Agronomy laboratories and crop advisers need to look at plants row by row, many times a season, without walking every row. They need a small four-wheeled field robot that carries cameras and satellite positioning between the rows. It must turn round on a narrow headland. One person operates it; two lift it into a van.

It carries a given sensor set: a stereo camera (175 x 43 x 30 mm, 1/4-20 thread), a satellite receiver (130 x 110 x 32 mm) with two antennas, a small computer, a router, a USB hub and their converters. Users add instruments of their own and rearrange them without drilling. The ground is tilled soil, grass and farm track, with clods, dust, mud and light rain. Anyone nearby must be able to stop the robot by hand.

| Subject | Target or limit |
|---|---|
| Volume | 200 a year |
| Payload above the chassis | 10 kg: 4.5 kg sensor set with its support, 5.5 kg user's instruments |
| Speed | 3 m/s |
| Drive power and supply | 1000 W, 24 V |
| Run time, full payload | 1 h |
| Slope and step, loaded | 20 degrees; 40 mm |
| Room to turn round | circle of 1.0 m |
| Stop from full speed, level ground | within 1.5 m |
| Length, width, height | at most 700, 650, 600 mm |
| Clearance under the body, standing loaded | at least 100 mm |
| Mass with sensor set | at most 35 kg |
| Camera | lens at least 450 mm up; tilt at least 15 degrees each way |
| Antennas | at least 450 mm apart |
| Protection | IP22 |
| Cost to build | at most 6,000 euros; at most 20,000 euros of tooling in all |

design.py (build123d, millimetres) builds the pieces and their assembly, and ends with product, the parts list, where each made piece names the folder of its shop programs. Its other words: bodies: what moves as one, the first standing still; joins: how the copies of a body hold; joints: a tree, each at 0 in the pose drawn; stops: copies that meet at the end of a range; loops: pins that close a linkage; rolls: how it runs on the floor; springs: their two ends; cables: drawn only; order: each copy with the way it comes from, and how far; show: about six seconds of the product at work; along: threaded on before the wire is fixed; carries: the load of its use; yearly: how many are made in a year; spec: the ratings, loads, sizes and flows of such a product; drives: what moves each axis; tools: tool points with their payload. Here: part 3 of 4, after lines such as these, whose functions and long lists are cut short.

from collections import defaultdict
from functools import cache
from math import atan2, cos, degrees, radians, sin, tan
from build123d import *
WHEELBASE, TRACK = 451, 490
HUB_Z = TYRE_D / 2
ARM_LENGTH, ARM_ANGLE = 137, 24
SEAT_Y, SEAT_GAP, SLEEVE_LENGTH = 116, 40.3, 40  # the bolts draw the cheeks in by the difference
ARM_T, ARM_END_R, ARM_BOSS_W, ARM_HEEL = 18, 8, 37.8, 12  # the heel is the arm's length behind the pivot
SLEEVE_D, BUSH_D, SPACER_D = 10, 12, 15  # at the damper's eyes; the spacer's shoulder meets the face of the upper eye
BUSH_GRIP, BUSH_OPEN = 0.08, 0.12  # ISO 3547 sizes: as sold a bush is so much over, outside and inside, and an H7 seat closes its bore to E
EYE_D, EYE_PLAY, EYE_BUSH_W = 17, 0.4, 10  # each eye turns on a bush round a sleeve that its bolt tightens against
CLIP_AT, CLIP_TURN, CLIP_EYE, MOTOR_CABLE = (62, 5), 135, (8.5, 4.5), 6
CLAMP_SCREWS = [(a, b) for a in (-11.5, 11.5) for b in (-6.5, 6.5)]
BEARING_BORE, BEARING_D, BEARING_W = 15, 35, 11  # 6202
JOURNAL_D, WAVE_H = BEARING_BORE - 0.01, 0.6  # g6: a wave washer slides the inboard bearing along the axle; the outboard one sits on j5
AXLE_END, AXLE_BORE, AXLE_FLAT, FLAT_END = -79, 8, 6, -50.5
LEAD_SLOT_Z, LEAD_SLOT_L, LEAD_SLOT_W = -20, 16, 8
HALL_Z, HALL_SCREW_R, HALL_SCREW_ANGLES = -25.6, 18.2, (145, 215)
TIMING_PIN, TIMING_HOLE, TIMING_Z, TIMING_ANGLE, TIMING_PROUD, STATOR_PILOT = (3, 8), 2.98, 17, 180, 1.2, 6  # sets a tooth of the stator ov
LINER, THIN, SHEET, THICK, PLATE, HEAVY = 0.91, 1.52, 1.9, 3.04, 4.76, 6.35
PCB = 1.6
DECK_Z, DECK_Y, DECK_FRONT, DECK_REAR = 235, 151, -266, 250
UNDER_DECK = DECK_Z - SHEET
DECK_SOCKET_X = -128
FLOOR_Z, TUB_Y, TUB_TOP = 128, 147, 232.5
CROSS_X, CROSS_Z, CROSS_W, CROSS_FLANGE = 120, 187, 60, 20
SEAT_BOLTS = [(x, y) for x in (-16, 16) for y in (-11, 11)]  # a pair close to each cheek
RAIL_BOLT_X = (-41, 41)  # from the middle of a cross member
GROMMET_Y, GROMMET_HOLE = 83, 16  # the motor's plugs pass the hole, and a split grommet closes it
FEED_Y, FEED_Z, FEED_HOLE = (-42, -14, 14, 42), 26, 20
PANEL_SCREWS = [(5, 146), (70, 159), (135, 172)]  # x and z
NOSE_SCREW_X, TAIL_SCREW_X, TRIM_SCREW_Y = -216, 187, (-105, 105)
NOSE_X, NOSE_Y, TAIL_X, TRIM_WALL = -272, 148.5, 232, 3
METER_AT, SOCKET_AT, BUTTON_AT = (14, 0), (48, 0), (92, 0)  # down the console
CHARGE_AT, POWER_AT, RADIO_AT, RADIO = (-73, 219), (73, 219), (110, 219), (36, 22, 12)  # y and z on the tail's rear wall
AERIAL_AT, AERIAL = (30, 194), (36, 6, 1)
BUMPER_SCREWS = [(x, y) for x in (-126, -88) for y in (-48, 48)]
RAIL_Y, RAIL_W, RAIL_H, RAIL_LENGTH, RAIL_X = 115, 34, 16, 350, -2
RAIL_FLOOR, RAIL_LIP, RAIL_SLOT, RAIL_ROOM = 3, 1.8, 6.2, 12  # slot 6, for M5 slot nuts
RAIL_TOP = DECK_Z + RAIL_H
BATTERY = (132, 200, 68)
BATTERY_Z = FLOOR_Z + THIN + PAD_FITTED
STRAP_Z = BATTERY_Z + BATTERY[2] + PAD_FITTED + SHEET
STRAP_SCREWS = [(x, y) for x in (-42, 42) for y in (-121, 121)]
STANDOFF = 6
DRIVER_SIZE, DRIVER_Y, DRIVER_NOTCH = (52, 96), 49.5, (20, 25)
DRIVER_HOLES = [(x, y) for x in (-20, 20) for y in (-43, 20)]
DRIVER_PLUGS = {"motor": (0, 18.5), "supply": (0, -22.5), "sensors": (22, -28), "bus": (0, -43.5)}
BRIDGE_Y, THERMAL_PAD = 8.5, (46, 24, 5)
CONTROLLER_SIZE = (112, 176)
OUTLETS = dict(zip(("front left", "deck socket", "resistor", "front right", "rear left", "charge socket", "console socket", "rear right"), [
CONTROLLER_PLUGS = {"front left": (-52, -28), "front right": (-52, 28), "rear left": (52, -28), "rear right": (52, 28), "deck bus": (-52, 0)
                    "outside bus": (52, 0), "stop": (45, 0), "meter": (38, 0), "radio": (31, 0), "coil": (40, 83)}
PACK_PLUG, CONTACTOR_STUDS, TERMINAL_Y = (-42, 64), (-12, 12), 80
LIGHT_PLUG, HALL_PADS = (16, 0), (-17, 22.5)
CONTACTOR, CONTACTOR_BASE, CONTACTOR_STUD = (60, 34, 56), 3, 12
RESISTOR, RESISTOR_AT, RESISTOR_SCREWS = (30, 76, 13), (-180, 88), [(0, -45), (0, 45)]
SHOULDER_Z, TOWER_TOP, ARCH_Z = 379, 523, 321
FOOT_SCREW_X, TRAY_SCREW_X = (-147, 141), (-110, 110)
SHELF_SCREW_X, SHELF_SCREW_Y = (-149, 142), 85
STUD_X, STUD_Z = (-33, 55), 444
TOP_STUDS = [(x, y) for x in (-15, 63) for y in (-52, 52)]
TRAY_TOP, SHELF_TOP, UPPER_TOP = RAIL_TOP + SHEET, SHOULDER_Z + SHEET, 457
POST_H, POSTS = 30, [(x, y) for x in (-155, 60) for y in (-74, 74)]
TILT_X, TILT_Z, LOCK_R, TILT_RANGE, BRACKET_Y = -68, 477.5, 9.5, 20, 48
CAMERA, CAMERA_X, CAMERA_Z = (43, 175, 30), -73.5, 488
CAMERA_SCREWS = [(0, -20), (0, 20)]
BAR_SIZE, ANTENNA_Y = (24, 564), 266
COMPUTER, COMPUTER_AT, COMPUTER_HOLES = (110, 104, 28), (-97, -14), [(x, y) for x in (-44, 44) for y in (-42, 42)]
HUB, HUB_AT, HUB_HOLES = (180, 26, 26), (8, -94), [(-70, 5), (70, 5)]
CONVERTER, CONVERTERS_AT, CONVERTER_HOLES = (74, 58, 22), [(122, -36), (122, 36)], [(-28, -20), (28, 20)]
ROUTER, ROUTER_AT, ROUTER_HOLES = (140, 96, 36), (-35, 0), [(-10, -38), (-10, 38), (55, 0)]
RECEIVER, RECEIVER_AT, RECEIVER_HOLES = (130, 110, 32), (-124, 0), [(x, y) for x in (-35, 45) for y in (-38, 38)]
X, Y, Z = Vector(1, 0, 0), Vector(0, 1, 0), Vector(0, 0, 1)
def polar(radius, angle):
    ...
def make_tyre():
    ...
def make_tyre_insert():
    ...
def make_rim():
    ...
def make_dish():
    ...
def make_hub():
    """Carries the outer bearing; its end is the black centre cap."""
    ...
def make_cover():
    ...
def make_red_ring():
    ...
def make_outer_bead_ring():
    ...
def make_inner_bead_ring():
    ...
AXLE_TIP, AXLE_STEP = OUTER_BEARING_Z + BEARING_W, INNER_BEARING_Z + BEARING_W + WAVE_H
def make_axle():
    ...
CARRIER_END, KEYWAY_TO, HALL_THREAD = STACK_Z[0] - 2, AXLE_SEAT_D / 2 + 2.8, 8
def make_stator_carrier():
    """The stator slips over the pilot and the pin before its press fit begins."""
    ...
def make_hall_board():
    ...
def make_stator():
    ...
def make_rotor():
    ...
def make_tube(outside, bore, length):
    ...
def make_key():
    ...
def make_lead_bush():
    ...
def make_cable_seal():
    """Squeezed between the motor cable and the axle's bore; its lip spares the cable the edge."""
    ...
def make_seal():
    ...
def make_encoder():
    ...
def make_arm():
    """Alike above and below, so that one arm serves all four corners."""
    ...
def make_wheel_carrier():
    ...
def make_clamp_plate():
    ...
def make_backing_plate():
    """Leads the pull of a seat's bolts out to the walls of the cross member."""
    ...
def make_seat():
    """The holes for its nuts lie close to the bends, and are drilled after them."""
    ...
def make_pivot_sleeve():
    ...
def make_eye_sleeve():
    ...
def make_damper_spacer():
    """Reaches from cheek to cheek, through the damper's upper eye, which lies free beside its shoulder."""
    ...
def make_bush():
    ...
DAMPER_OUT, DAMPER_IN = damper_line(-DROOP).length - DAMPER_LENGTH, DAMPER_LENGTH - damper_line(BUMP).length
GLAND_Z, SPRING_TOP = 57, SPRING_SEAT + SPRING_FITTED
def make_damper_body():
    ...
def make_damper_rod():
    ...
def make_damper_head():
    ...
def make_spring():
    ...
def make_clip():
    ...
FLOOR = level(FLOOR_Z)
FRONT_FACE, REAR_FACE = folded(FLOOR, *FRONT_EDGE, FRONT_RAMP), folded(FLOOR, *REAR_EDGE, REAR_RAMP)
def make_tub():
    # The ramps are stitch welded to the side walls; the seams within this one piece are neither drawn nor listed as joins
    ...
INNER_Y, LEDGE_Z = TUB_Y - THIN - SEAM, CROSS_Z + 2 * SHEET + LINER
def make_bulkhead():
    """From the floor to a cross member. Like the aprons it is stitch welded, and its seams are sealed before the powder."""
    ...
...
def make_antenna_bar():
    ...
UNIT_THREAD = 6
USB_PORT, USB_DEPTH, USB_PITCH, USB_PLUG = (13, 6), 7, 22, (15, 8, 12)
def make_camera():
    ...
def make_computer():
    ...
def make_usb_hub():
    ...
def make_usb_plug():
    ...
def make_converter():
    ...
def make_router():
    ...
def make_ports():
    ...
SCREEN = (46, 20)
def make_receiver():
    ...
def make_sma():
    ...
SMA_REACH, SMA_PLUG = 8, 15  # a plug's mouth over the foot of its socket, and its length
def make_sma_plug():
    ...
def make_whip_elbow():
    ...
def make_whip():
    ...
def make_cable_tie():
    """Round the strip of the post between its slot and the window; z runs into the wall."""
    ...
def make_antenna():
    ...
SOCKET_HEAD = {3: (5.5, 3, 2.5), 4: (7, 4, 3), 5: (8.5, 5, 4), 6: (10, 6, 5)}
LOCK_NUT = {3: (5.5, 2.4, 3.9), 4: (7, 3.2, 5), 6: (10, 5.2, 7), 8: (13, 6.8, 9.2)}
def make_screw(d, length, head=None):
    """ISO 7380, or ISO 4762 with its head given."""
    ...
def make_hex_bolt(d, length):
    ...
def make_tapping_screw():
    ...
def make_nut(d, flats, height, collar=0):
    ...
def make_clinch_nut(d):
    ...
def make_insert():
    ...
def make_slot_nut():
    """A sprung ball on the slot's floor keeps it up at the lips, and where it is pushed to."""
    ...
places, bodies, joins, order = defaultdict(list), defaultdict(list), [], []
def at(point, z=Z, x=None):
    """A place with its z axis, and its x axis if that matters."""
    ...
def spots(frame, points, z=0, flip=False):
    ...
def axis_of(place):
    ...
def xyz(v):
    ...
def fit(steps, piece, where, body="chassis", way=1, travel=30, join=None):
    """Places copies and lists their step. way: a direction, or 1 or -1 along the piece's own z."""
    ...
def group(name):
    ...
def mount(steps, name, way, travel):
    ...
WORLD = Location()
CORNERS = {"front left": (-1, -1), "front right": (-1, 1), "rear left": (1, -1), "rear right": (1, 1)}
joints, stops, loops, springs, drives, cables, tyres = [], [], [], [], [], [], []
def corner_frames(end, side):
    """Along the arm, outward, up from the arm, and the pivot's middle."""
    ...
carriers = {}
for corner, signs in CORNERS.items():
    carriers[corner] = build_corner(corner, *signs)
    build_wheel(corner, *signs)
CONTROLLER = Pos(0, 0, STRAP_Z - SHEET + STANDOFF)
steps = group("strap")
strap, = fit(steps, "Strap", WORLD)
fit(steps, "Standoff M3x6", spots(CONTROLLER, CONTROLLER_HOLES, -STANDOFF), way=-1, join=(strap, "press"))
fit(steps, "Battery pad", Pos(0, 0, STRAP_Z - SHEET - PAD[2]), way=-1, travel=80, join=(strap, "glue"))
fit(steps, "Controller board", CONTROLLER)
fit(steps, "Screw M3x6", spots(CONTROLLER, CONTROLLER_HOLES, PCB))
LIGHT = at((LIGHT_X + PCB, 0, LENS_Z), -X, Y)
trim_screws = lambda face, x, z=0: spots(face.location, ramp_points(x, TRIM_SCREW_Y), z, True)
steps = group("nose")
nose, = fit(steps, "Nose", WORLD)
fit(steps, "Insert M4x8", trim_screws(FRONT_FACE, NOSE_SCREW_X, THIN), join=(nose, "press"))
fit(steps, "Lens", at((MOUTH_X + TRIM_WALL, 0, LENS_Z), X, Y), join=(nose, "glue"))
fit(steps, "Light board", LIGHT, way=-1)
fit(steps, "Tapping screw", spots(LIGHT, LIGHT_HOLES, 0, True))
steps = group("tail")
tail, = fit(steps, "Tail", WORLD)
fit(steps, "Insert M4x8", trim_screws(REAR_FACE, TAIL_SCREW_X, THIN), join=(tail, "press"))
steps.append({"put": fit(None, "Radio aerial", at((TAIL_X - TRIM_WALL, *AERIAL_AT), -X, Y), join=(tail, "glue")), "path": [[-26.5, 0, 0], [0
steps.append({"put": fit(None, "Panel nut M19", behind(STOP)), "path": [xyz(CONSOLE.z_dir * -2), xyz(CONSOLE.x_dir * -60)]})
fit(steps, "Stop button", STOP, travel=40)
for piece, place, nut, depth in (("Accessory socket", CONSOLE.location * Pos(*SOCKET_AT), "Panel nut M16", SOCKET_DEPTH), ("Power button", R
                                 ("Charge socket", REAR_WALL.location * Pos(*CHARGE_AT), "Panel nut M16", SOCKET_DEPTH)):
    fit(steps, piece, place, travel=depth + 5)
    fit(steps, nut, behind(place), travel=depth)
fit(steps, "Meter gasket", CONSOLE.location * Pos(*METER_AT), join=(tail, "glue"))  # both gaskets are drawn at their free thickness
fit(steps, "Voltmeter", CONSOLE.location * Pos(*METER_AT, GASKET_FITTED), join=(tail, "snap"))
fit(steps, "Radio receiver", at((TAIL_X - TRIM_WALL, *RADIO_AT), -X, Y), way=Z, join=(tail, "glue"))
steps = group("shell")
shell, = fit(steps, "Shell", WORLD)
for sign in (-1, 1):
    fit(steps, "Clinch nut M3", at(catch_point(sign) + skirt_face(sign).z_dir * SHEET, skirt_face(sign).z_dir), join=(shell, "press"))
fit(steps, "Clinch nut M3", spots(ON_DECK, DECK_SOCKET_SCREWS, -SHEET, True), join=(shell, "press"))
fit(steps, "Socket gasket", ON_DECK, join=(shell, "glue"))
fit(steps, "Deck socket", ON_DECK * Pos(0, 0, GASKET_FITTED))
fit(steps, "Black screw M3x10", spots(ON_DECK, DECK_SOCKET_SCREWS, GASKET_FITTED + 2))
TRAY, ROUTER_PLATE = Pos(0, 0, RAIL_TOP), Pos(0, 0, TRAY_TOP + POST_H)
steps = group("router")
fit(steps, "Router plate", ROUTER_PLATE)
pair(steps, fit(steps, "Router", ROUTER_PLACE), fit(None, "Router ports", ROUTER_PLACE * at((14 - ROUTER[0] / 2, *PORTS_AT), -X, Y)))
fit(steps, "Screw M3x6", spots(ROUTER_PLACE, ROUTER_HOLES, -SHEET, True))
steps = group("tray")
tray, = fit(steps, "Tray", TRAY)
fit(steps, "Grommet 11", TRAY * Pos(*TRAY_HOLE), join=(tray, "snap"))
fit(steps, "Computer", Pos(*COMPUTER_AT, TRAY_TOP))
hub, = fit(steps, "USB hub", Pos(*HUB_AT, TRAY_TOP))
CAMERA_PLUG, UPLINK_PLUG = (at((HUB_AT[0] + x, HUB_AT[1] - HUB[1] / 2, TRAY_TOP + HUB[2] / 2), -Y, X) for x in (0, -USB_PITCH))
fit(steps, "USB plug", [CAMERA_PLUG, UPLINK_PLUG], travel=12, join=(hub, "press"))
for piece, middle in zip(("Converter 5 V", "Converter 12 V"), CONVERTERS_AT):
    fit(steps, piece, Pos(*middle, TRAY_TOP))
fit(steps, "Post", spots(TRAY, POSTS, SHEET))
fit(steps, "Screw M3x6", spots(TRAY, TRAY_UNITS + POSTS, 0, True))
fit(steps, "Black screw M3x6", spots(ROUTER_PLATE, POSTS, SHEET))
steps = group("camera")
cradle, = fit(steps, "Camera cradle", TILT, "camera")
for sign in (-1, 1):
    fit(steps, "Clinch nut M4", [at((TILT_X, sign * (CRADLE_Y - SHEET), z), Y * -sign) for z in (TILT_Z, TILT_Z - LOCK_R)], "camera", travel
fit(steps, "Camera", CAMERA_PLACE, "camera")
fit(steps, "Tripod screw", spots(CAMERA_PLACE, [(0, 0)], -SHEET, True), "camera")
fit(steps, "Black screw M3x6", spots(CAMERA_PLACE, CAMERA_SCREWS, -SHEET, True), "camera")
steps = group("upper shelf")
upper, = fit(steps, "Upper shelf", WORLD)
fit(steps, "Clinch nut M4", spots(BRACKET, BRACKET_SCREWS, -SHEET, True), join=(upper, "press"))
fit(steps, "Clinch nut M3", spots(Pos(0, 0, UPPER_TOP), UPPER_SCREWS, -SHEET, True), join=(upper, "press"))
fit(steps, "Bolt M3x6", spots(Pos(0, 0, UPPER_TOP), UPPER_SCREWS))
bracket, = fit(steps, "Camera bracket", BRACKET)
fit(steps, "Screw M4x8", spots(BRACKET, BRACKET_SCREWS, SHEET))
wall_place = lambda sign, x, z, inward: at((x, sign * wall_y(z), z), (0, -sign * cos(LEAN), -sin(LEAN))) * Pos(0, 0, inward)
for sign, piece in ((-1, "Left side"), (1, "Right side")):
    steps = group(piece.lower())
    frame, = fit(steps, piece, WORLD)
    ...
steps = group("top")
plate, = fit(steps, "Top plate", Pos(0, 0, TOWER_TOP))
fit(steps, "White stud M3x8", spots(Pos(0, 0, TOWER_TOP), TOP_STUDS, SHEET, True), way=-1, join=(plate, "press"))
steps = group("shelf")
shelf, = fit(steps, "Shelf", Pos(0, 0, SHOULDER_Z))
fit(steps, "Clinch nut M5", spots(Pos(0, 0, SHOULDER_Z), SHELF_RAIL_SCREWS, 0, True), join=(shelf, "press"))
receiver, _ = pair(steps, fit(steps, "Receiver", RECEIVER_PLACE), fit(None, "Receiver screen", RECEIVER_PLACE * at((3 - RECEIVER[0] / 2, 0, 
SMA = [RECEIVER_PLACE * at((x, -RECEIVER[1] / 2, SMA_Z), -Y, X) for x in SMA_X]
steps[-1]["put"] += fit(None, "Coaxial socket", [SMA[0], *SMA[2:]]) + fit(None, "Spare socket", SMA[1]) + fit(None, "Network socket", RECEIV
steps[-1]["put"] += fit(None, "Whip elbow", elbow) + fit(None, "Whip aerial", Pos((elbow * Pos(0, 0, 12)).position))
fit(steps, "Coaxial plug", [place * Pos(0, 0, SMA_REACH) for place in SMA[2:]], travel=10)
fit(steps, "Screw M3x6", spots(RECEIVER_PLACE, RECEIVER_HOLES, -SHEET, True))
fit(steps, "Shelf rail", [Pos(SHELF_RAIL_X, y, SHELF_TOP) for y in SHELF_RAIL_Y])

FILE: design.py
fit(steps, "Black screw M5x8", spots(Pos(0, 0, SHELF_TOP), SHELF_RAIL_SCREWS, RAIL_FLOOR))

BAR = Pos(SHELF_SCREW_X[1], 0, SHELF_TOP)
steps = group("tower")
mount(steps, "upper shelf", Z, 30)
for sign, name in ((-1, "left side"), (1, "right side")):
    mount(steps, name, -axis_of(wall_place(sign, 0, STUD_Z, 0)), 60)
    fit(steps, "Lock nut M4", [wall_place(sign, x, STUD_Z, 2 * SHEET) for x in STUD_X], travel=12)
mount(steps, "top", Z, 20)
fit(steps, "Nut M3", spots(Pos(0, 0, TOWER_TOP), TOP_STUDS, -SHEET, True), travel=10)
mount(steps, "shelf", -X, 350)
fit(steps, "Bolt M4x8", spots(Pos(SHELF_SCREW_X[0], 0, SHELF_TOP), [(0, -SHELF_SCREW_Y), (0, SHELF_SCREW_Y)]))
fit(steps, "Antenna bar", BAR)
fit(steps, "Screw M4x14", spots(BAR, [(0, -SHELF_SCREW_Y), (0, SHELF_SCREW_Y)], HEAVY))
fit(steps, "Antenna", spots(BAR, [(0, -ANTENNA_Y), (0, ANTENNA_Y)], HEAVY))
fit(steps, "SMA nut", spots(BAR, [(0, -ANTENNA_Y), (0, ANTENNA_Y)], 0, True))
AERIAL_PLUGS = spots(BAR, [(0, -ANTENNA_Y), (0, ANTENNA_Y)], HEAVY - 9, True)
fit(steps, "Coaxial plug", AERIAL_PLUGS, travel=10)
mount(steps, "camera", Vector(-1, 0, 1).normalized(), 60)
for sign in (-1, 1):
    fit(steps, "Screw M4x8", at((TILT_X, sign * BRACKET_Y, TILT_Z), Y * sign), "camera", travel=12)
    fit(steps, "Lock screw", at((TILT_X, sign * BRACKET_Y, TILT_Z - LOCK_R), Y * sign), "camera", travel=12)
joints.append({"name": "camera tilt", "type": "hinge", "on": "chassis", "moves": "camera", "at": [TILT_X, 0, TILT_Z], "axis": [0, 1, 0], "range": [-TILT_RANGE, TILT_RANGE], "holds_by": ["Lock screw-1", bracket]})
stops += [{"joint": "camera tilt", "at": angle, "between": ["Lock screw-1", bracket]} for angle in (-TILT_RANGE, TILT_RANGE)]

# ---- The chassis, from the tub up
ENDS = {end: Rot(0, 0, 90 - 90 * end) for end in (-1, 1)}
MEMBERS = {end: ENDS[end] * Pos(CROSS_X, 0, CROSS_Z) for end in ENDS}
DRIVERS = {name: MEMBERS[end] * Pos(0, side * end * DRIVER_Y, STANDOFF) * Rot(0, 0, 90 - 90 * side * end) for name, (end, side) in CORNERS.items()}
for end, place in MEMBERS.items():
    steps = group(f"cross member-{len(places['Cross member']) + 1}")
    member, = fit(steps, "Cross member", place)
    fit(steps, "Clinch nut M5", spots(place, [(x, y) for x in RAIL_BOLT_X for y in (-RAIL_Y, RAIL_Y)], UNDER_DECK - SHEET - CROSS_Z, True), travel=50, join=(member, "press"))
    fit(steps, "Standoff M3x6", spots(place, DRIVER_STANDOFFS), way=-1, travel=10, join=(member, "press"))
tub, = fit(order, "Tub", WORLD)
fit(order, "Clinch nut M5", spots(FLOOR.location, BUMPER_SCREWS, THIN), travel=110, join=(tub, "press"))
fit(order, "Clinch nut M4", spots(FLOOR.location, STRAP_SCREWS, 0, True), join=(tub, "press"))
for sign in (-1, 1):
    fit(order, "Clinch nut M4", [at((x, sign * (TUB_Y - THIN), z), Y * -sign) for x, z in PANEL_SCREWS], travel=10, join=(tub, "press"))
steps = group("front apron")
apron, = fit(steps, "Front apron", WORLD)
ON_APRON = Pos(*RESISTOR_AT, LEDGE_Z)
fit(steps, "Clinch nut M3", spots(ON_APRON, RESISTOR_SCREWS, -LINER, True), join=(apron, "press"))
mount(order, "front apron", Z, 80)
aprons, members = {-1: apron, 1: fit(order, "Rear apron", WORLD, travel=60)[0]}, {}
for end in ENDS:
    bulkhead, = fit(order, "Bulkhead", ENDS[end], travel=110)
    member = members[end] = f"Cross member-{len(members) + 1}"
    mount(order, member.lower(), Z, 60)
    joins += [[member, tub, "weld"], *([wall, other, "weld"] for wall in (bulkhead, aprons[end]) for other in (tub, member))]  # stitch welds
for end, place in MEMBERS.items():
    fit(order, "Split grommet", spots(place, [(0, -GROMMET_Y), (0, GROMMET_Y)]), join=(members[end], "snap"))
    fit(order, "Grommet 17", [place * at((-CROSS_W / 2, y, FEED_Z), X) for y in FEED_Y], travel=10, join=(members[end], "snap"))
fit(order, "Brake resistor", ON_APRON, way=Vector(-1, 0, 2).normalized(), travel=60)
fit(order, "Screw M3x6", spots(ON_APRON, RESISTOR_SCREWS, 1.5))
for corner, (end, side) in CORNERS.items():
    mount(order, f"{corner} corner", -Z, 90)
    backing = MEMBERS[end] * Pos(0, side * end * SEAT_Y, SHEET)
    fit(order, "Backing plate", backing, travel=50)
    fit(order, "Bolt M6x16", spots(backing, SEAT_BOLTS, HEAVY))
    mount(order, f"{corner} wheel", Y * side, 50)
    clamp = carriers[corner] * at((AXLE_FLAT, 0, 0), X, Z)
    fit(order, "Clamp plate", clamp, f"{corner} arm")
    fit(order, "Bolt M5x16", spots(clamp, CLAMP_SCREWS, HEAVY), f"{corner} arm")
for corner, (end, side) in CORNERS.items():
    fit(order, "Thermal pad", DRIVERS[corner] * Pos(0, BRIDGE_Y - 6, SHEET - STANDOFF), travel=50, join=(members[end], "glue"))  # drawn at its free thickness; the board squeezes it
fit(order, "Driver board", list(DRIVERS.values()), travel=50)
fit(order, "Screw M3x6", [spot for place in DRIVERS.values() for spot in spots(place, DRIVER_HOLES, PCB)])
fit(order, "Battery pad", Pos(0, 0, FLOOR_Z + THIN), travel=110, join=(tub, "glue"))  # both pads are drawn at their free thickness
fit(order, "Battery", Pos(0, 0, BATTERY_Z), travel=110)
mount(order, "strap", Z, 110)
fit(order, "Screw M4x8", spots(FLOOR.location, [p for p in STRAP_SCREWS if p[1] < 0], THIN + SHEET))
ON_FOOT = Pos(0, CONTACTOR_Y, CONTACTOR_Z)
fit(order, "Contactor", ON_FOOT, travel=110)
fit(order, "Screw M4x10", spots(ON_FOOT, CONTACTOR_SCREWS, CONTACTOR_BASE))
fit(order, "Bumper", WORLD, way=-1)
fit(order, "Black screw M5x10", spots(FLOOR.location, BUMPER_SCREWS, -PLATE, True))
mount(order, "nose", Z, 70)
fit(order, "Black screw M4x10", trim_screws(FRONT_FACE, NOSE_SCREW_X), travel=10)
mount(order, "tail", Z, 60)
fit(order, "Black screw M4x10", trim_screws(REAR_FACE, TAIL_SCREW_X), travel=10)
mount(order, "shell", Z, 120)
for sign, piece in ((-1, "Left panel"), (1, "Right panel")):
    rail, = fit(order, "Rail", Pos(RAIL_X, sign * RAIL_Y, DECK_Z))
    fit(order, "Black screw M5x10", spots(Pos(0, sign * RAIL_Y, DECK_Z), [(x, 0) for x in RAIL_BOLTS_X], RAIL_FLOOR))
    for end, xs in ((-1, (TRAY_SCREW_X[0], FOOT_SCREW_X[0])), (1, (TRAY_SCREW_X[1], FOOT_SCREW_X[1]))):
        for x in xs:
            fit(order, "Slot nut", Pos(x, sign * RAIL_Y, RAIL_TOP - RAIL_LIP), way=X * end, travel=80)
        fit(order, "Rail cap", Pos(RAIL_X + end * RAIL_LENGTH / 2, sign * RAIL_Y, DECK_Z) * Rot(0, 0, 90 - 90 * end), way=X * end, join=(rail, "glue"))
    steps = group(piece.lower())
    panel, = fit(steps, piece, WORLD)
    slope = panel_face()
    tip, inward = (Vector(v.X, sign * v.Y, v.Z) for v in (slope.from_local_coords(PANEL_TIP), slope.z_dir))
    fit(steps, "Clinch nut M3", at(tip + inward * THIN, inward), travel=5, join=(panel, "press"))
    fit(steps, "Screw M3x6", at(tip, -inward))
    mount(order, piece.lower(), Y * sign, 40)
    fit(order, "Black screw M4x8", [at((x, sign * (TUB_Y + THIN), z), Y * sign) for x, z in PANEL_SCREWS], travel=10)
    fit(order, "Screw M3x6", at(catch_point(sign) - skirt_face(sign).z_dir * THIN, -skirt_face(sign).z_dir))
mount(order, "tray", Z, 30)
fit(order, "Black screw M5x8", spots(TRAY, TRAY_SCREWS, SHEET))
mount(order, "tower", Z, 100)
for end, x in zip((-1, 1), FOOT_SCREW_X):
    fit(order, "Foot bolt", spots(TRAY, [(x, -RAIL_Y), (x, RAIL_Y)], SHEET))
    order[-1] = {"put": order[-1]["put"], "path": [[0, 0, 12], [end * 70, 0, 0]]}

# ---- Wiring but for the leads on the tower
# Rails
#   Pack 24 V (23 to 29 V), 15 Ah: its protection board, which the power button switches, feeds the controller board by 6 mm2 and a 50 A fuse. The controller keeps its current under 45 A.
#   Drive 24 V, 42 A rated: precharged through 22 ohm, then fed by the 100 A contactor. A 20 A fuse and 2.5 mm2 for each driver board, whose windings take 10.5 A rated and 25 A peak.
#   What a full or parted pack can't take back goes, from 31 V, into the brake resistor: 2 ohm, 480 W through a stop, on a 15 A fuse and 1.5 mm2.
#   Deck socket, console socket and charge socket, 24 V 10 A: a 10 A fuse and 1.5 mm2 each.
#   Control 24 V, 0.6 A, ahead of the contactor: 2 A fuse; the controller's 5 V and 3.3 V, the coil, the light and, by the bus leads, each driver's 3.3 V and the 12 V of its gates.
#   12 V and 5 V in the tower, 50 W: a converter for computer, router and receiver, and one behind it for the USB hub.
# Loads
#   Each hub motor, with its three Hall sensors, its thermistor and its encoder: its own driver board, by one cable through the axle.
#   There are no fans and no friction brakes: the cross members cool the drivers, and the motors brake.
#   Drivers: a five-core bus lead each (CAN, control rail, return, run).  Both four-pin sockets: CAN.  Light board, voltmeter, radio receiver, contactor's coil: a plug each on the controller.
#   Those plugs are JST PH; the radio receiver's and the stop button's are JST XH, so that neither can be swapped with a neighbour.
#   Stop button: opens the run line, and every driver brakes at once (0.6 s from 3 m/s). A timer that no program can hold drops contactor and precharge 1.2 s later, which cuts the drive rail.
#   The drivers then keep their windings shorted, so that the rover can only creep (0.2 m/s on 10 degrees); switched off, it can be pushed.
#   Camera: USB to the hub, and the hub to the computer.  Receiver: Ethernet to the router, coaxial leads to the antennas.  Radio receiver: a coaxial lead to its aerial.
# A sheathed lead is drawn without its cores, and inside the tub every lead ends at its plug's place without the plug
RUBBER, RED_WIRE, GREY_WIRE, BLUE_WIRE, COAX = "black rubber", "red rubber", "grey rubber", "#1f5f78 plastic", "#d8b8a4 plastic"


def cable(d, finish, *corners, body="chassis", first=0, lead="chassis"):
    """Straight runs with bends of three diameters. The first so many corners ride on the body named lead."""
    corners, through = [Vector(c) for c in corners], []
    ways = [(b - a).normalized() for a, b in zip(corners, corners[1:])]
    for k, corner in enumerate(corners):
        before, after = ways[max(k - 1, 0)], ways[min(k, len(ways) - 1)]
        back = 3.05 * d * tan(radians(before.get_angle(after) / 2))
        for way, reach in ((before, -back), (after, back))[:1 + (back > 0.3)]:
            through.append([lead if k < first else body, xyz(corner + way * reach), xyz(way)])
    cables.append({"d": d, "finish": finish, "through": through})


def twin(d, *corners, apart=Y):
    """Plus and return, side by side."""
    corners = [Vector(c) for c in corners]
    ways = [(b - a).normalized() for a, b in zip(corners, corners[1:])]
    for finish, sign in ((RED_WIRE, 1), (RUBBER, -1)):
        offsets = [apart * sign * (d / 2 + 0.05)]
        for before, after in zip(ways, ways[1:] + ways[-1:]):
            offsets.append(offsets[-1] - before * (offsets[-1].dot(before + after) / before.dot(before + after)))
        cable(d, finish, *[corner + offset for corner, offset in zip(corners, offsets)])


def point_of(place, *point):
    return (place * Pos(*point)).position


def feed(end, y, z):
    """The run through a grommet of a cross member."""
    return (end * (FEED_X - 10), y, FEED + z), (end * (FEED_X + 12), y, FEED + z)


def outlet(name, z=-2.5):
    """From a fused outlet of the controller, through the grommet that it faces."""
    end, y = OUTLETS[name]
    return point_of(CONTROLLER, end * CONTROLLER_SIZE[0] / 2, y, PCB + 2.6), *feed(end, y, z)


MAIN_WIRE, DRIVE_WIRE, SOCKET_WIRE = 5, 3.4, 2.4  # 6, 2.5 and 1.5 mm2
PLUG_H, FEED_X, FEED = 10, CROSS_X - CROSS_W / 2, CROSS_Z + FEED_Z
plug = {name: point_of(CONTROLLER, *p, PLUG_H) for name, p in CONTROLLER_PLUGS.items()}
for corner, (end, side) in CORNERS.items():
    along, out, up, pivot = corner_frames(end, side)
    arm, fixed = f"{corner} arm", at((end * WHEELBASE / 2, side * TRACK / 2, HUB_Z), out, along)
    on_arm = lambda u, y, w: pivot + along * u + out * y + up * w
    on_driver = lambda name, z=PLUG_H, x=0: point_of(DRIVERS[corner] * Pos(x, 0), *DRIVER_PLUGS[name], z)
    splice = LEAD_SLOT_Z - 14
    for k in (-1, 0, 1):
        cable(1.8, "copper", *[point_of(fixed, *p) for p in ((26, 3 * k, LEAD_SLOT_Z - 0.5), (0, 2.05 * k, LEAD_SLOT_Z - 0.5), (0, 2.05 * k, splice))], body=arm)
    hall_z = HALL_Z + PCB + 0.7
    cable(1.4, GREY_WIRE, *[point_of(fixed, *p) for p in ((*HALL_PADS, hall_z), (17, HALL_PADS[1], hall_z), (17, 0, hall_z), (2.2, 0, hall_z), (2.2, 0, splice))], body=arm)
    cable(1.4, GREY_WIRE, *[point_of(fixed, *p) for p in ((0, 0, AXLE_TIP), (0, 0, -9), (-2.2, 0, -16), (-2.2, 0, splice))], body=arm)
    # The motor cable crosses the arm aslant, well under the edge of the tub's wall, and lies in a free loop from its clip to the grommet
    clip, slant, sheath_end = Vector(*CLIP_AT) + Vector(*polar(CLIP_EYE[0], CLIP_TURN)), Vector(*polar(1, CLIP_TURN - 90)), Vector(end * CROSS_X, side * GROMMET_Y, CROSS_Z + 10)
    clipped = [on_arm(*tuple(clip + slant * s)[:2], ARM_T / 2 + CLIP_EYE[1]) for s in (32, -11)]
    cable(MOTOR_CABLE, RUBBER, point_of(fixed, 0, 0, splice), on_arm(ARM_LENGTH, 32, 0), on_arm(118, 35, 33), *clipped, on_arm(47, -12, 16), (end * 98, side * 45, 136),
          sheath_end - Z * 20, sheath_end, first=6, lead=arm)
    for k in (-1, 0, 1):
        start = sheath_end + X * side * 1.85 * k - out * 0.9
        cable(1.8, RUBBER, start, start + Z * 18, on_driver("motor", 22, 3.5 * k), on_driver("motor", PCB + PLUG_H, 3.5 * k))
    cable(2.5, GREY_WIRE, sheath_end + out * 1.5, sheath_end + out * 1.5 + Z * 27, point_of(DRIVERS[corner], 14, 14, 27), point_of(DRIVERS[corner], DRIVER_PLUGS["sensors"][0], -2, 10), on_driver("sensors", 8))
    twin(DRIVE_WIRE, *outlet(corner, 2)[::2], on_driver("supply", 34), on_driver("supply", 13))
    cable(3.5, GREY_WIRE, plug[corner], (end * 64, side * 30, 219), *feed(end, side * 39, -3.5), (end * 110, side * 22, 206), on_driver("bus", 8))

# Pack and contactor
LUG_Z = STRAP_Z + 14
twin(MAIN_WIRE, (-58, BATTERY[1] / 2, 160), (-58, 130, 160), (PACK_PLUG[0], 130, LUG_Z - 3), (PACK_PLUG[0], CONTROLLER_SIZE[1] / 2, LUG_Z - 3), apart=X)
for x in CONTACTOR_STUDS:
    cable(MAIN_WIRE, RED_WIRE, (x, TERMINAL_Y, LUG_Z), (x, CONTACTOR_Y, LUG_Z), point_of(ON_FOOT, x, 0, CONTACTOR[2] + CONTACTOR_STUD))
coil = point_of(ON_FOOT, CONTACTOR[0] / 2, 0, CONTACTOR[2] - 10)
cable(2.5, GREY_WIRE, plug["coil"], (plug["coil"].X, coil.Y, plug["coil"].Z), (plug["coil"].X, coil.Y, coil.Z), coil)

# Forward: the light, the brake resistor, and the deck socket with a loop that lets the shell be lifted and unplugged
twin(1.3, plug["light"], (-56, 8, 221), *feed(-1, 13, 4), (-125, 16, 217), point_of(LIGHT, *LIGHT_PLUG, -5), apart=Z)
twin(SOCKET_WIRE, *outlet("resistor"), (RESISTOR_AT[0], 14, 208), point_of(ON_APRON, 0, -RESISTOR[1] / 2, 8))
DECK_PINS = DECK_Z + GASKET_FITTED - 14
twin(SOCKET_WIRE, *outlet("deck socket"), (-165, -40, 211), (-205, -40, 209), (-205, 2, 209), (DECK_SOCKET_X, 2, 209), (DECK_SOCKET_X, 2, DECK_PINS))
cable(2.5, GREY_WIRE, plug["deck bus"], *feed(-1, -11, 3), (-166, -34, 212), (-199, -34, 209), (-199, -3, 209), (DECK_SOCKET_X, -3, 209), (DECK_SOCKET_X, -3, DECK_PINS))

# Aft: the console and the tail's rear wall
below = lambda at, along, across, depth: point_of(CONSOLE.location, at[0] + along, at[1] + across, -depth)
twin(SOCKET_WIRE, *outlet("console socket"), (130, 2, 209), below(SOCKET_AT, 1.5 - SOCKET_D / 2, 2, 13))
twin(SOCKET_WIRE, *outlet("charge socket"), (128, -17, 209), (150, -41, 211), (185, *CHARGE_AT), (TAIL_X - SOCKET_DEPTH, *CHARGE_AT))
cable(2.5, GREY_WIRE, plug["outside bus"], *feed(1, -9, 0), (130, -3, 209), below(SOCKET_AT, 1.7 - SOCKET_D / 2, -3, 13))
cable(2.5, GREY_WIRE, plug["stop"], (56, -8, 222), *feed(1, -13, 3), (130, -11, 211), (180, -20, 207.5), (216, -22, 206), (218.6, -7.5, 197), (218.6, -7.5, 158), (207, 4, 158), below(BUTTON_AT, 0, 4, BUTTON_DEPTH))
cable(2.5, GREY_WIRE, plug["meter"], (56, 7, 223), *feed(1, 10, 3), below(METER_AT, 0.25 - METER[0] / 2, 6, 9))
cable(2.5, GREY_WIRE, (BATTERY[0] / 2, 25, 186), (75, 25, 186), (75, 22, FEED + 1), (FEED_X, 19, FEED + 1), (FEED_X + 12, 19, FEED + 1), (128, 18, 210), (150, 41, 212), (180, *POWER_AT), (TAIL_X - BUTTON_DEPTH, *POWER_AT))
RADIO_X = TAIL_X - TRIM_WALL - RADIO[2]
RADIO_RUN = [plug["radio"], (50, 10, 226), *feed(1, 14.5, 4.5), (128, 17, 213.5), (152, 45, 216), (195, RADIO_AT[0], 222), (RADIO_X, RADIO_AT[0], 222)]
for k, finish in enumerate((RUBBER, RED_WIRE, GREY_WIRE), -1):
    cable(1.2, finish, *[Vector(p) + Z * 1.25 * k for p in RADIO_RUN])
cable(1.8, RUBBER, (RADIO_X, 98, 222), (209, 98, 222), (211, 80, 213), (216, 60, 198), (TAIL_X - TRIM_WALL - 1, AERIAL_AT[0] + AERIAL[0] / 2, AERIAL_AT[1]))

# The tower
PLUG_Z, UNIT_Z = DECK_Z + 7.5, TRAY_TOP + 12
twin(SOCKET_WIRE, (DECK_SOCKET_X + 9, 1.5, PLUG_Z), (-100, 1.5, PLUG_Z), (-20, TRAY_HOLE[1] + 1.5, PLUG_Z), (TRAY_HOLE[0], TRAY_HOLE[1] + 1.5, PLUG_Z), (TRAY_HOLE[0], TRAY_HOLE[1] + 1.5, UNIT_Z), (85, TRAY_HOLE[1] + 1.5, UNIT_Z))
cable(2.5, GREY_WIRE, (DECK_SOCKET_X + 9, -3, PLUG_Z), (-100, -3, PLUG_Z), (-20, TRAY_HOLE[1] - 2.7, PLUG_Z), (TRAY_HOLE[0], TRAY_HOLE[1] - 2.7, PLUG_Z), (TRAY_HOLE[0], TRAY_HOLE[1] - 2.7, UNIT_Z), (-42, TRAY_HOLE[1] - 2.7, UNIT_Z))
# Every lead leaves its unit by a face with 35 or more free in front of it
cable(3, RUBBER, (85, 12, UNIT_Z), (48, 12, UNIT_Z), (48, -16, UNIT_Z), (85, -16, UNIT_Z))
cable(3, RUBBER, (85, 34, UNIT_Z), (-42, 34, UNIT_Z))

cable(3, RUBBER, (85, -35, UNIT_Z), (40, -35, UNIT_Z), (40, -81, UNIT_Z))
uplink, camera_lead = point_of(UPLINK_PLUG, -USB_PLUG[0] / 2, 0, 7), point_of(CAMERA_PLUG, 0, USB_PLUG[1] / 2, 7)
cable(4.5, RUBBER, uplink, (-125, uplink.Y, uplink.Z), (-125, COMPUTER_AT[1] - COMPUTER[1] / 2, uplink.Z))
cable(3, RUBBER, (85, 44, UNIT_Z), (74, 44, UNIT_Z), (74, 40, 300), (35, 30, 300))
cable(3, RUBBER, (159, 36, UNIT_Z), (176, 36, UNIT_Z), (165, 30, 320), (70, 10, 350), (60, 10, 392), (-59, 10, 392))
cable(5.5, BLUE_WIRE, (-153, 74, 397), (-172, 76, 392), (-170, 112, 356), (-212, 137, 322), (-183, 138, 297), (-116, 136, 291), (-100, 86, 296), (-88, 70, 340), (-30, 20, 350), (30, 20, 350), (62, 20, 340), (62, 10, 305), (35, 10, 305))
cable(5.5, BLUE_WIRE, (35, -20, 305), (58, -20, 305), (58, -10, 338), (20, 34, 338), (-70, 58, 332), (-50, 86, 306), (0, 110, 302), (0, 108, 266), (-60, 60, 268), (-60, 38, 268))
CAMERA_DROP = Vector(8, -121, 322)
cable(4.5, RUBBER, (CAMERA_X + CAMERA[0] / 2, -54, 503), (-25, -54, 503), (74, -54, 503), (74, -62, 405), (46, -66, 396), (24, -100, 395), (23, -113, 354), CAMERA_DROP, camera_lead, first=1, lead="camera")
for plug_end, way in ((uplink, -X), (camera_lead, (CAMERA_DROP - camera_lead).normalized())):
    order.append({"put": fit(None, "Marker sleeve", at(plug_end + way * 7, way)), "in_place": "threaded"})
sma_end = lambda k, more=0: point_of(SMA[k], 0, 0, SMA_REACH + SMA_PLUG + more)
aerial = lambda side, more=0: point_of(AERIAL_PLUGS[side > 0], 0, 0, SMA_PLUG + more)
cable(2.5, COAX, sma_end(3), sma_end(3, 11), (-40, -78, 393), (10, -66, 390), (108, -66, 390), (128, -84, 397), (122, -118, 378), (82, -138, 345), (108, -146, 350), (120, -152, 390), (124, -176, 378), (126, -202, 381), (138, -238, 353), aerial(-1, 18), aerial(-1))
cable(2.5, RUBBER, sma_end(2), sma_end(2, 11), (-70, -86, 387), (-20, -64, 386), (118, -50, 387), (122, 60, 387), (122, 190, 384), (138, 238, 353), aerial(1, 18), aerial(1))


if __name__ == "__main__":
    assembly = Compound(children=[
        *[place * make_tub() for place in places["Tub"]],  # Tub
        *[place * make_cross_member() for place in places["Cross member"]],  # Cross member
        *[place * make_bulkhead() for place in places["Bulkhead"]],  # Bulkhead
        *[place * make_front_apron() for place in places["Front apron"]],  # Front apron
        *[place * make_rear_apron() for place in places["Rear apron"]],  # Rear apron
        *[place * make_shell() for place in places["Shell"]],  # Shell
        *[place * make_left_panel() for place in places["Left panel"]],  # Left panel
        *[place * make_right_panel() for place in places["Right panel"]],  # Right panel
        *[place * make_bumper() for place in places["Bumper"]],  # Bumper
        *[place * make_nose() for place in places["Nose"]],  # Nose
        *[place * make_tail() for place in places["Tail"]],  # Tail
        *[place * make_lens() for place in places["Lens"]],  # Lens
        *[place * make_shelf_rail() for place in places["Shelf rail"]],  # Shelf rail
        *[place * make_rail() for place in places["Rail"]],  # Rail
        *[place * make_rail_cap() for place in places["Rail cap"]],  # Rail cap
        *[place * make_strap() for place in places["Strap"]],  # Strap
        *[place * make_battery_pad() for place in places["Battery pad"]],  # Battery pad
        *[place * make_driver_board() for place in places["Driver board"]],  # Driver board
        *[place * make_controller_board() for place in places["Controller board"]],  # Controller board
        *[place * make_light_board() for place in places["Light board"]],  # Light board
        *[place * make_hall_board() for place in places["Hall board"]],  # Hall board
        *[place * make_seat() for place in places["Seat"]],  # Seat
        *[place * make_arm() for place in places["Arm"]],  # Arm
        *[place * make_wheel_carrier() for place in places["Wheel carrier"]],  # Wheel carrier
        *[place * make_clamp_plate() for place in places["Clamp plate"]],  # Clamp plate
        *[place * make_backing_plate() for place in places["Backing plate"]],  # Backing plate
        *[place * make_pivot_sleeve() for place in places["Pivot sleeve"]],  # Pivot sleeve
        *[place * make_damper_spacer() for place in places["Damper spacer"]],  # Damper spacer
        *[place * make_eye_sleeve() for place in places["Eye sleeve"]],  # Eye sleeve
        *[place * make_spring() for place in places["Spring"]],  # Spring
        *[place * make_axle() for place in places["Axle"]],  # Axle
        *[place * make_stator_carrier() for place in places["Stator carrier"]],  # Stator carrier
        *[place * make_rim() for place in places["Rim"]],  # Rim
        *[place * make_cover() for place in places["Cover"]],  # Cover
        *[place * make_hub() for place in places["Hub"]],  # Hub
        *[place * make_dish() for place in places["Dish"]],  # Dish
        *[place * make_red_ring() for place in places["Red ring"]],  # Red ring
        *[place * make_outer_bead_ring() for place in places["Outer bead ring"]],  # Outer bead ring
        *[place * make_inner_bead_ring() for place in places["Inner bead ring"]],  # Inner bead ring
        *[place * make_tyre() for place in places["Tyre"]],  # Tyre
        *[place * make_tyre_insert() for place in places["Tyre insert"]],  # Tyre insert
        *[place * make_left_side() for place in places["Left side"]],  # Left side
        *[place * make_right_side() for place in places["Right side"]],  # Right side
        *[place * make_top_plate() for place in places["Top plate"]],  # Top plate
        *[place * make_tray() for place in places["Tray"]],  # Tray
        *[place * make_router_plate() for place in places["Router plate"]],  # Router plate
        *[place * make_shelf() for place in places["Shelf"]],  # Shelf
        *[place * make_upper_shelf() for place in places["Upper shelf"]],  # Upper shelf
        *[place * make_camera_bracket() for place in places["Camera bracket"]],  # Camera bracket
        *[place * make_camera_cradle() for place in places["Camera cradle"]],  # Camera cradle
        *[place * make_antenna_bar() for place in places["Antenna bar"]],  # Antenna bar
        *[place * make_stator() for place in places["Stator"]],  # Stator
        *[place * make_rotor() for place in places["Magnet ring"]],  # Magnet ring
        *[place * make_tube(21.4, BEARING_BORE, BEARING_W) for place in places["Bearing inner ring"]],  # Bearing inner ring
        *[place * make_tube(BEARING_D, 23, BEARING_W) for place in places["Bearing outer ring"]],  # Bearing outer ring
        *[place * make_tube(21, 15.5, WAVE_H) for place in places["Wave washer"]],  # Wave washer
        *[place * make_seal() for place in places["Shaft seal"]],  # Shaft seal
        *[place * make_lead_bush() for place in places["Lead bush"]],  # Lead bush
        *[place * make_cable_seal() for place in places["Cable seal"]],  # Cable seal
        *[place * make_tube(TIMING_PIN[0], 0, TIMING_PIN[1]) for place in places["Timing pin"]],  # Timing pin
        *[place * make_key() for place in places["Key"]],  # Key
        *[place * make_encoder() for place in places["Encoder"]],  # Encoder
        *[place * make_tube(6, 0, 3) for place in places["Encoder magnet"]],  # Encoder magnet
        *[place * make_tube(5, 3.2, CARRIER_END - HALL_Z - PCB) for place in places["Board spacer"]],  # Board spacer
        *[place * make_damper_body() for place in places["Damper body"]],  # Damper body
        *[place * make_damper_rod() for place in places["Damper rod"]],  # Damper rod
        *[place * make_damper_head() for place in places["Damper head"]],  # Damper head
        *[place * make_tube(11, 4.8, SPRING_TOP - GLAND_Z - DAMPER_IN) for place in places["Buffer"]],  # Buffer
        *[place * make_bush() for place in places["Pivot bush"]],  # Pivot bush
        *[place * make_tube(BUSH_D + BUSH_GRIP, SLEEVE_D + BUSH_OPEN, EYE_BUSH_W) for place in places["Eye bush"]],  # Eye bush
        *[place * make_clip() for place in places["Cable clip"]],  # Cable clip
        *[place * make_block(*BATTERY, 5) for place in places["Battery"]],  # Battery
        *[place * make_contactor() for place in places["Contactor"]],  # Contactor
        *[place * make_resistor() for place in places["Brake resistor"]],  # Brake resistor
        *[place * make_block(*RADIO) for place in places["Radio receiver"]],  # Radio receiver
        *[place * make_block(*AERIAL, 1) for place in places["Radio aerial"]],  # Radio aerial
        *[place * make_block(*THERMAL_PAD, 1) for place in places["Thermal pad"]],  # Thermal pad
        *[place * make_grommet(GROMMET_HOLE, MOTOR_CABLE) for place in places["Split grommet"]],  # Split grommet
        *[place * make_grommet(14, 11) for place in places["Grommet 11"]],  # Grommet 11
        *[place * make_grommet(FEED_HOLE, 17) for place in places["Grommet 17"]],  # Grommet 17
        *[place * make_meter() for place in places["Voltmeter"]],  # Voltmeter
        *[place * make_meter_gasket() for place in places["Meter gasket"]],  # Meter gasket
        *[place * make_panel_part(SOCKET_D, 4, SOCKET_DEPTH) for place in places["Charge socket"]],  # Charge socket
        *[place * make_panel_part(SOCKET_D, 10, SOCKET_DEPTH) for place in places["Accessory socket"]],  # Accessory socket
        *[place * make_panel_part(BUTTON_D, 3.5, BUTTON_DEPTH) for place in places["Power button"]],  # Power button
        *[place * make_stop_button() for place in places["Stop button"]],  # Stop button
        *[place * make_nut(SOCKET_D, 19, 3) for place in places["Panel nut M16"]],  # Panel nut M16
        *[place * make_nut(BUTTON_D, 22, 3) for place in places["Panel nut M19"]],  # Panel nut M19
        *[place * make_deck_socket() for place in places["Deck socket"]],  # Deck socket
        *[place * make_socket_gasket() for place in places["Socket gasket"]],  # Socket gasket
        *[place * make_computer() for place in places["Computer"]],  # Computer
        *[place * make_usb_hub() for place in places["USB hub"]],  # USB hub
        *[place * make_usb_plug() for place in places["USB plug"]],  # USB plug
        *[place * make_tube(7, 4.5, 38) for place in places["Marker sleeve"]],  # Marker sleeve
        *[place * make_cable_tie() for place in places["Cable tie"]],  # Cable tie
        *[place * make_converter() for place in places["Converter 5 V"]],  # Converter 5 V
        *[place * make_converter() for place in places["Converter 12 V"]],  # Converter 12 V
        *[place * make_router() for place in places["Router"]],  # Router
        *[place * make_ports() for place in places["Router ports"]],  # Router ports
        *[place * make_nut(3, 5.5, POST_H) for place in places["Post"]],  # Post
        *[place * make_receiver() for place in places["Receiver"]],  # Receiver
        *[place * make_block(*SCREEN, 2, 4) for place in places["Receiver screen"]],  # Receiver screen
        *[place * make_sma() for place in places["Coaxial socket"]],  # Coaxial socket
        *[place * make_sma() for place in places["Spare socket"]],  # Spare socket
        *[place * make_tube(15, 0, 26) for place in places["Network socket"]],  # Network socket
        *[place * make_whip() for place in places["Whip aerial"]],  # Whip aerial
        *[place * make_whip_elbow() for place in places["Whip elbow"]],  # Whip elbow
        *[place * make_sma_plug() for place in places["Coaxial plug"]],  # Coaxial plug
        *[place * make_antenna() for place in places["Antenna"]],  # Antenna
        *[place * make_nut(6.35, 8, 2) for place in places["SMA nut"]],  # SMA nut
        *[place * make_camera() for place in places["Camera"]],  # Camera
        *[place * make_screw(6.35, 8) for place in places["Tripod screw"]],  # Tripod screw
        *[place * make_slot_nut() for place in places["Slot nut"]],  # Slot nut
        *[place * make_hex_bolt(8, 60) for place in places["Pivot bolt"]],  # Pivot bolt
        *[place * make_hex_bolt(6, 55) for place in places["Damper bolt"]],  # Damper bolt
        *[place * make_screw(6, 40) for place in places["Eye bolt"]],  # Eye bolt
        *[place * make_screw(4, 8) for place in places["Lock screw"]],  # Lock screw
        *[place * make_tapping_screw() for place in places["Tapping screw"]],  # Tapping screw
        *[place * make_hex_bolt(5, 8) for place in places["Foot bolt"]],  # Foot bolt
        *[place * make_insert() for place in places["Insert M4x8"]],  # Insert M4x8
        *[place * make_tube(4.2, 3, STANDOFF) for place in places["Standoff M3x6"]],  # Standoff M3x6
        *[place * make_tube(4, 0, 10) for place in places["White stud M4x10"]],  # White stud M4x10
        *[place * make_tube(3, 0, 8) for place in places["White stud M3x8"]],  # White stud M3x8
        *[place * make_nut(3, 5.5, 2.4) for place in places["Nut M3"]],  # Nut M3
        *[place * make_screw(3, 10) for place in places["Black screw M3x10"]],  # Black screw M3x10
        *[place * make_screw(3, 6) for place in places["Black screw M3x6"]],  # Black screw M3x6
        *[place * make_screw(4, 10) for place in places["Black screw M4x10"]],  # Black screw M4x10
        *[place * make_screw(4, 8) for place in places["Black screw M4x8"]],  # Black screw M4x8
        *[place * make_screw(5, 10) for place in places["Black screw M5x10"]],  # Black screw M5x10
        *[place * make_screw(5, 8) for place in places["Black screw M5x8"]],  # Black screw M5x8
        *[place * make_screw(3, 6, SOCKET_HEAD[3]) for place in places["Bolt M3x6"]],  # Bolt M3x6
        *[place * make_screw(4, 8, SOCKET_HEAD[4]) for place in places["Bolt M4x8"]],  # Bolt M4x8
        *[place * make_screw(5, 16, SOCKET_HEAD[5]) for place in places["Bolt M5x16"]],  # Bolt M5x16
        *[place * make_screw(6, 16, SOCKET_HEAD[6]) for place in places["Bolt M6x16"]],  # Bolt M6x16
        *[place * make_screw(6, 35, SOCKET_HEAD[6]) for place in places["Bolt M6x35"]],  # Bolt M6x35
        *[place * make_clinch_nut(3) for place in places["Clinch nut M3"]],  # Clinch nut M3
        *[place * make_clinch_nut(4) for place in places["Clinch nut M4"]],  # Clinch nut M4
        *[place * make_clinch_nut(5) for place in places["Clinch nut M5"]],  # Clinch nut M5
        *[place * make_clinch_nut(6) for place in places["Clinch nut M6"]],  # Clinch nut M6
        *[place * make_nut(4, *LOCK_NUT[4]) for place in places["Lock nut M4"]],  # Lock nut M4
        *[place * make_nut(6, *LOCK_NUT[6]) for place in places["Lock nut M6"]],  # Lock nut M6
        *[place * make_nut(8, *LOCK_NUT[8]) for place in places["Lock nut M8"]],  # Lock nut M8
        *[place * make_screw(2.5, 10) for place in places["Screw M2.5x10"]],  # Screw M2.5x10
        *[place * make_screw(2.5, 8) for place in places["Screw M2.5x8"]],  # Screw M2.5x8
        *[place * make_screw(3, 14) for place in places["Screw M3x14"]],  # Screw M3x14
        *[place * make_screw(3, 6) for place in places["Screw M3x6"]],  # Screw M3x6
        *[place * make_screw(4, 10) for place in places["Screw M4x10"]],  # Screw M4x10
        *[place * make_screw(4, 14) for place in places["Screw M4x14"]],  # Screw M4x14
        *[place * make_screw(4, 8) for place in places["Screw M4x8"]],  # Screw M4x8
    ])

WHITE, BLACK, GREY, ANODISED, RED = "#f2f2ee paint", "#1c1c1e paint", "#47474a paint", "black anodised", "#b01e28 anodised"


def made(folder, material, finish):
    return {"folder": folder, "material": material, "finish": finish}


def unit(name, finish, grams, **more):
    return {"bought": name, "finish": finish, "grams": grams, **more}


def thread(d, pitch, start, stop, male=False, where=(0, 0)):
    return {"male": male, "d": d, "pitch": pitch, "from": [*where, start], "to": [*where, stop]}


def base_threads(points):
    return [thread(3, 0.5, 0, UNIT_THREAD, where=p) for p in points]


product = {
    "name": "Four-wheel skid-steer field rover with sensor tower",
    "yearly": 200,
    "pieces": {
        "Tub": made("tub", "steel DC01", BLACK),
        "Cross member": made("cross_member", "steel DC01", BLACK),
        "Shell": made("shell", "aluminium 5052-H32", WHITE),
        "Left panel": made("left_panel", "steel DC01", BLACK),
        "Right panel": made("right_panel", "steel DC01", BLACK),
        "Bumper": made("bumper", "aluminium 5052-H32", BLACK),
        "Nose": made("nose", "ASA", "black plastic"),
        "Tail": made("tail", "ASA", "black plastic"),
        "Lens": made("lens", "acrylic", "clear"),
        "Rail": made("rail", "aluminium 6063-T6", "aluminium"),
        "Shelf rail": made("shelf_rail", "aluminium 6063-T6", "aluminium"),
        "Rail cap": made("rail_cap", "ASA", "black plastic"),
        "Strap": made("strap", "aluminium 5052-H32", "aluminium"),
        "Battery pad": made("battery_pad", "foam", "black foam"),
        "Driver board": made("driver_board", "FR4", "green plastic"),
        "Controller board": made("controller_board", "FR4", "green plastic"),
        "Light board": made("light_board", "FR4", "white plastic"),
        "Hall board": made("hall_board", "FR4", "green plastic"),
        "Seat": made("seat", "mild steel S235", BLACK),
        "Arm": made("arm", "aluminium 6061-T6", ANODISED),
        "Wheel carrier": made("wheel_carrier", "aluminium 6061-T6", ANODISED),
        "Clamp plate": made("clamp_plate", "structural steel S355", "zinc steel"),
        "Backing plate": made("backing_plate", "structural steel S355", "zinc steel"),
        "Pivot sleeve": made("pivot_sleeve", "stainless steel 303", "stainless steel"),
        "Damper spacer": made("damper_spacer", "stainless steel 303", "stainless steel"),
        "Spring": made("spring", "spring steel", "#b01e28 paint"),
        "Axle": made("axle", "steel C45", "blackened steel"),
        "Stator carrier": made("stator_carrier", "aluminium 6061-T6", "aluminium"),
        "Rim": made("rim", "aluminium 6061-T6", ANODISED),
        "Cover": made("cover", "aluminium 6061-T6", ANODISED),
        "Hub": made("hub", "aluminium 6061-T6", ANODISED),
        "Dish": made("dish", "aluminium 6061-T6", RED),
        "Red ring": made("red_ring", "aluminium 6061-T6", RED),
        "Outer bead ring": made("outer_bead_ring", "aluminium 5052-H32", GREY),
        "Inner bead ring": made("inner_bead_ring", "aluminium 5052-H32", GREY),
        "Tyre": made("tyre", "rubber NR", "#47474a rubber"),
        "Tyre insert": made("tyre_insert", "foam", "grey foam"),
        "Left side": made("left_side", "aluminium 5052-H32", WHITE),
        "Right side": made("right_side", "aluminium 5052-H32", WHITE),
        "Top plate": made("top_plate", "aluminium 5052-H32", WHITE),
        "Tray": made("tray", "aluminium 5052-H32", BLACK),
        "Router plate": made("router_plate", "aluminium 5052-H32", BLACK),
        "Shelf": made("shelf", "aluminium 5052-H32", BLACK),
        "Upper shelf": made("upper_shelf", "aluminium 5052-H32", BLACK),
        "Camera bracket": made("camera_bracket", "aluminium 5052-H32", BLACK),
        "Camera cradle": made("camera_cradle", "aluminium 5052-H32", BLACK),
        "Antenna bar": made("antenna_bar", "aluminium 6061-T6", WHITE),
        "Bulkhead": made("bulkhead", "steel DC01", BLACK),
        "Front apron": made("front_apron", "steel DC01", BLACK),
        "Rear apron": made("rear_apron", "steel DC01", BLACK),
        "Eye sleeve": made("eye_sleeve", "stainless steel 303", "stainless steel"),
        "Stator": unit("frameless outer-rotor brushless motor 92x36 with keyed stack, 24 V 250 W", "copper", 960),
        "Magnet ring": unit("frameless outer-rotor brushless motor 92x36 with keyed stack, 24 V 250 W", "steel", 430),
        "Bearing inner ring": {"bought": "BEARING 6202"},
        "Bearing outer ring": {"bought": "BEARING 6202"},
        "Wave washer": unit("bearing preload wave washer 15.5x21, free height 2", "steel", 0.3, flexible=True),
        "Shaft seal": unit("lip seal 15x24x5 NBR", "black rubber", 3, material="rubber NBR"),
        "Lead bush": unit("oval cable bush 16x8", "black plastic", 0.2),
        "Cable seal": unit("flanged sealing sleeve for a 6 mm cable in an 8 mm bore", "black rubber", 0.5, material="rubber EPDM"),
        "Timing pin": {"bought": "ISO2338 3x8"},
        "Key": unit("parallel key DIN 6885 A 6x6x16", "steel", 4),
        "Encoder": unit("magnetic encoder module, 1024 lines, 3.3 V", "green plastic", 1),
        "Encoder magnet": unit("disc magnet 6x3, magnetised across its diameter", "nickel", 0.6),
        "Board spacer": unit("spacer 5x3.2x6", "brass", 0.6),
        "Damper body": unit("oil damper 110 mm, stroke 15, with rebound buffer", "aluminium", 21),
        "Damper rod": unit("oil damper 110 mm, stroke 15, with rebound buffer", "chrome", 9, threads=[thread(5, 0.8, SPRING_TOP + 10, SPRING_TOP, male=True)]),
        "Damper head": unit("damper rod end M5 with spring seat", "aluminium", 11, threads=[thread(5, 0.8, SPRING_TOP, SPRING_TOP + 12)]),
        "Buffer": unit("rubber bump stop for a 5 mm rod", "black rubber", 1, material="rubber NR"),
        "Pivot bush": unit("flanged plain bush 12x14x10", "dark grey plastic", 1, material="acetal (POM)"),
        "Eye bush": unit("plain bush 10x12x10", "dark grey plastic", 0.5, material="acetal (POM)"),
        "Cable clip": unit("cable clip, 6 mm", "black plastic", 1),
        "Battery": unit("lithium battery pack 24 V 15 Ah with protection board, switch input and thermistor", "blue plastic", 2900),
        "Contactor": unit("contactor 100 A, coil 24 V 6 W, M6 studs", "black plastic", 190),
        "Brake resistor": unit("aluminium-clad brake resistor 2 ohm 60 W with thermal cut-out", "aluminium", 80),
        "Radio receiver": unit("2.4 GHz radio receiver, serial bus, 5 V", "black plastic", 10),
        "Radio aerial": unit("self-adhesive strip aerial 2.4 GHz with coaxial lead", "black plastic", 1),
        "Thermal pad": unit("thermal gap pad 46x24x5", "blue rubber", 10, material="silicone"),
        "Split grommet": unit("split grommet 6x16", "black rubber", 1.5, material="rubber EPDM"),
        "Grommet 11": unit("grommet 11x14", "black rubber", 1, material="rubber EPDM"),
        "Grommet 17": unit("grommet 17x20", "black rubber", 1, material="rubber EPDM"),
        "Voltmeter": unit("panel voltmeter 8 to 60 V, sealed front", "#9fd8b4 plastic", 15),
        "Meter gasket": unit("self-adhesive foam gasket of the voltmeter", "black foam", 0.1, material="foam"),
        "Socket gasket": unit("self-adhesive foam gasket of the flanged socket", "black foam", 0.2, material="foam"),
        "Charge socket": unit("charge socket M16 with O-ring, two sleeves, 10 A", "black plastic", 14, threads=[thread(SOCKET_D, 1, 0, -NECK, male=True)]),
        "Accessory socket": unit("socket M16 with O-ring, four pins, 24 V 10 A and CAN", "black plastic", 14, threads=[thread(SOCKET_D, 1, 0, -NECK, male=True)]),
        "Power button": unit("latching push button 19 mm with O-ring, 24 V 3 A", "black plastic", 22, threads=[thread(BUTTON_D, 1, 0, -NECK, male=True)]),
        "Stop button": unit("latching stop button 19 mm with 40 mm mushroom head and O-ring, break contact, 24 V 3 A", "red plastic", 35, threads=[thread(BUTTON_D, 1, 0, -NECK, male=True)]),
        "Panel nut M16": unit("panel nut M16x1", "nickel", 3, threads=[thread(SOCKET_D, 1, 0, 3)]),
        "Panel nut M19": unit("panel nut M19x1", "nickel", 3, threads=[thread(BUTTON_D, 1, 0, 3)]),
        "Deck socket": unit("flanged socket with side-entry plug, four pins, 24 V 10 A and CAN", "black plastic", 25),
        "Computer": unit("embedded computer 12 V 25 W", "#1c1c1e paint", 480, threads=base_threads(COMPUTER_HOLES)),
        "USB hub": unit("USB hub, seven ports, 5 V", "#1c1c1e paint", 190, threads=base_threads(HUB_HOLES)),
        "USB plug": unit("angled USB plug of a moulded lead", "black plastic", 4),
        "Marker sleeve": unit("heat-shrink cable marker", "white plastic", 0.5),
        "Cable tie": unit("cable tie 2.5 mm", "white plastic", 0.3, flexible=True),
        "Converter 5 V": unit("converter 12 V to 5 V 15 A", "#1c1c1e paint", 170, threads=base_threads(CONVERTER_HOLES)),
        "Converter 12 V": unit("converter 15-40 V to 12 V 20 A", "#1c1c1e paint", 200, threads=base_threads(CONVERTER_HOLES)),
        "Router": unit("router 12 V 6 W", "black plastic", 230, threads=base_threads(ROUTER_HOLES)),
        "Router ports": unit("router 12 V 6 W", "nickel", 15),
        "Post": unit("hexagon spacer M3x30", "brass", 5, threads=[thread(3, 0.5, 0, POST_H)]),

        "Receiver": unit("satellite and inertial receiver with radio, 12 V 6 W", "aluminium", 450, threads=base_threads(RECEIVER_HOLES)),
        "Receiver screen": unit("satellite and inertial receiver with radio, 12 V 6 W", "black plastic", 3),
        "Coaxial socket": unit("satellite and inertial receiver with radio, 12 V 6 W", "gold", 4, threads=[thread(6.35, 0.706, 13, 7, male=True)]),
        "Spare socket": unit("satellite and inertial receiver with radio, 12 V 6 W", "gold", 4),
        "Network socket": unit("satellite and inertial receiver with radio, 12 V 6 W", "nickel", 20),
        "Whip aerial": unit("satellite and inertial receiver with radio, 12 V 6 W", "black plastic", 10),
        "Whip elbow": unit("satellite and inertial receiver with radio, 12 V 6 W", "gold", 5, threads=[thread(6.35, 0.706, 0, 5)]),
        "Coaxial plug": unit("SMA plug for a coaxial lead", "gold", 3, threads=[thread(6.35, 0.706, 0, 5)]),
        "Antenna": unit("helical satellite antenna, SMA bulkhead", "black plastic", 25, threads=[thread(6.35, 0.706, 0, -14, male=True)]),
        "SMA nut": unit("SMA nut 1/4-36", "gold", 0.4, threads=[thread(6.35, 0.706, 0, 2)]),
        "Camera": unit("stereo depth camera, USB 5 V 2 W", "#1c1c1e paint", 230, threads=[thread(6.35, 1.27, 0, 7), *base_threads(CAMERA_SCREWS)]),
        "Tripod screw": unit("camera screw 1/4-20x8", "steel", 4, threads=[thread(6.35, 1.27, 0, -8, male=True)]),
        "Slot nut": unit("slot nut M5 with sprung ball, slot 6", "zinc steel", 5, threads=[thread(5, 0.8, 1.2, -4)]),
        "Pivot bolt": {"bought": "ISO4017 M8x60"},
        "Damper bolt": {"bought": "ISO4017 M6x55"},
        "Eye bolt": {"bought": "ISO7380 M6x40"},
        "Lock screw": {"bought": "ISO7380 M4x8"},
        "Tapping screw": {"bought": "TAPPING 2.9x9.5"},
        "Foot bolt": {"bought": "ISO4017 M5x8"},
        "Insert M4x8": {"bought": "INSERT M4x8"},
        "Standoff M3x6": {"bought": "STANDOFF M3x6"},
        "White stud M4x10": {"bought": "STUD M4x10", "finish": WHITE},
        "White stud M3x8": {"bought": "STUD M3x8", "finish": WHITE},
        "Nut M3": {"bought": "ISO4032 M3"},
        "Black screw M3x10": {"bought": "ISO7380 M3x10"},
        "Black screw M3x6": {"bought": "ISO7380 M3x6"},
        "Black screw M4x10": {"bought": "ISO7380 M4x10"},
        "Black screw M4x8": {"bought": "ISO7380 M4x8"},
        "Black screw M5x10": {"bought": "ISO7380 M5x10"},
        "Black screw M5x8": {"bought": "ISO7380 M5x8"},
        "Bolt M3x6": {"bought": "ISO4762 M3x6", "finish": "stainless steel"},
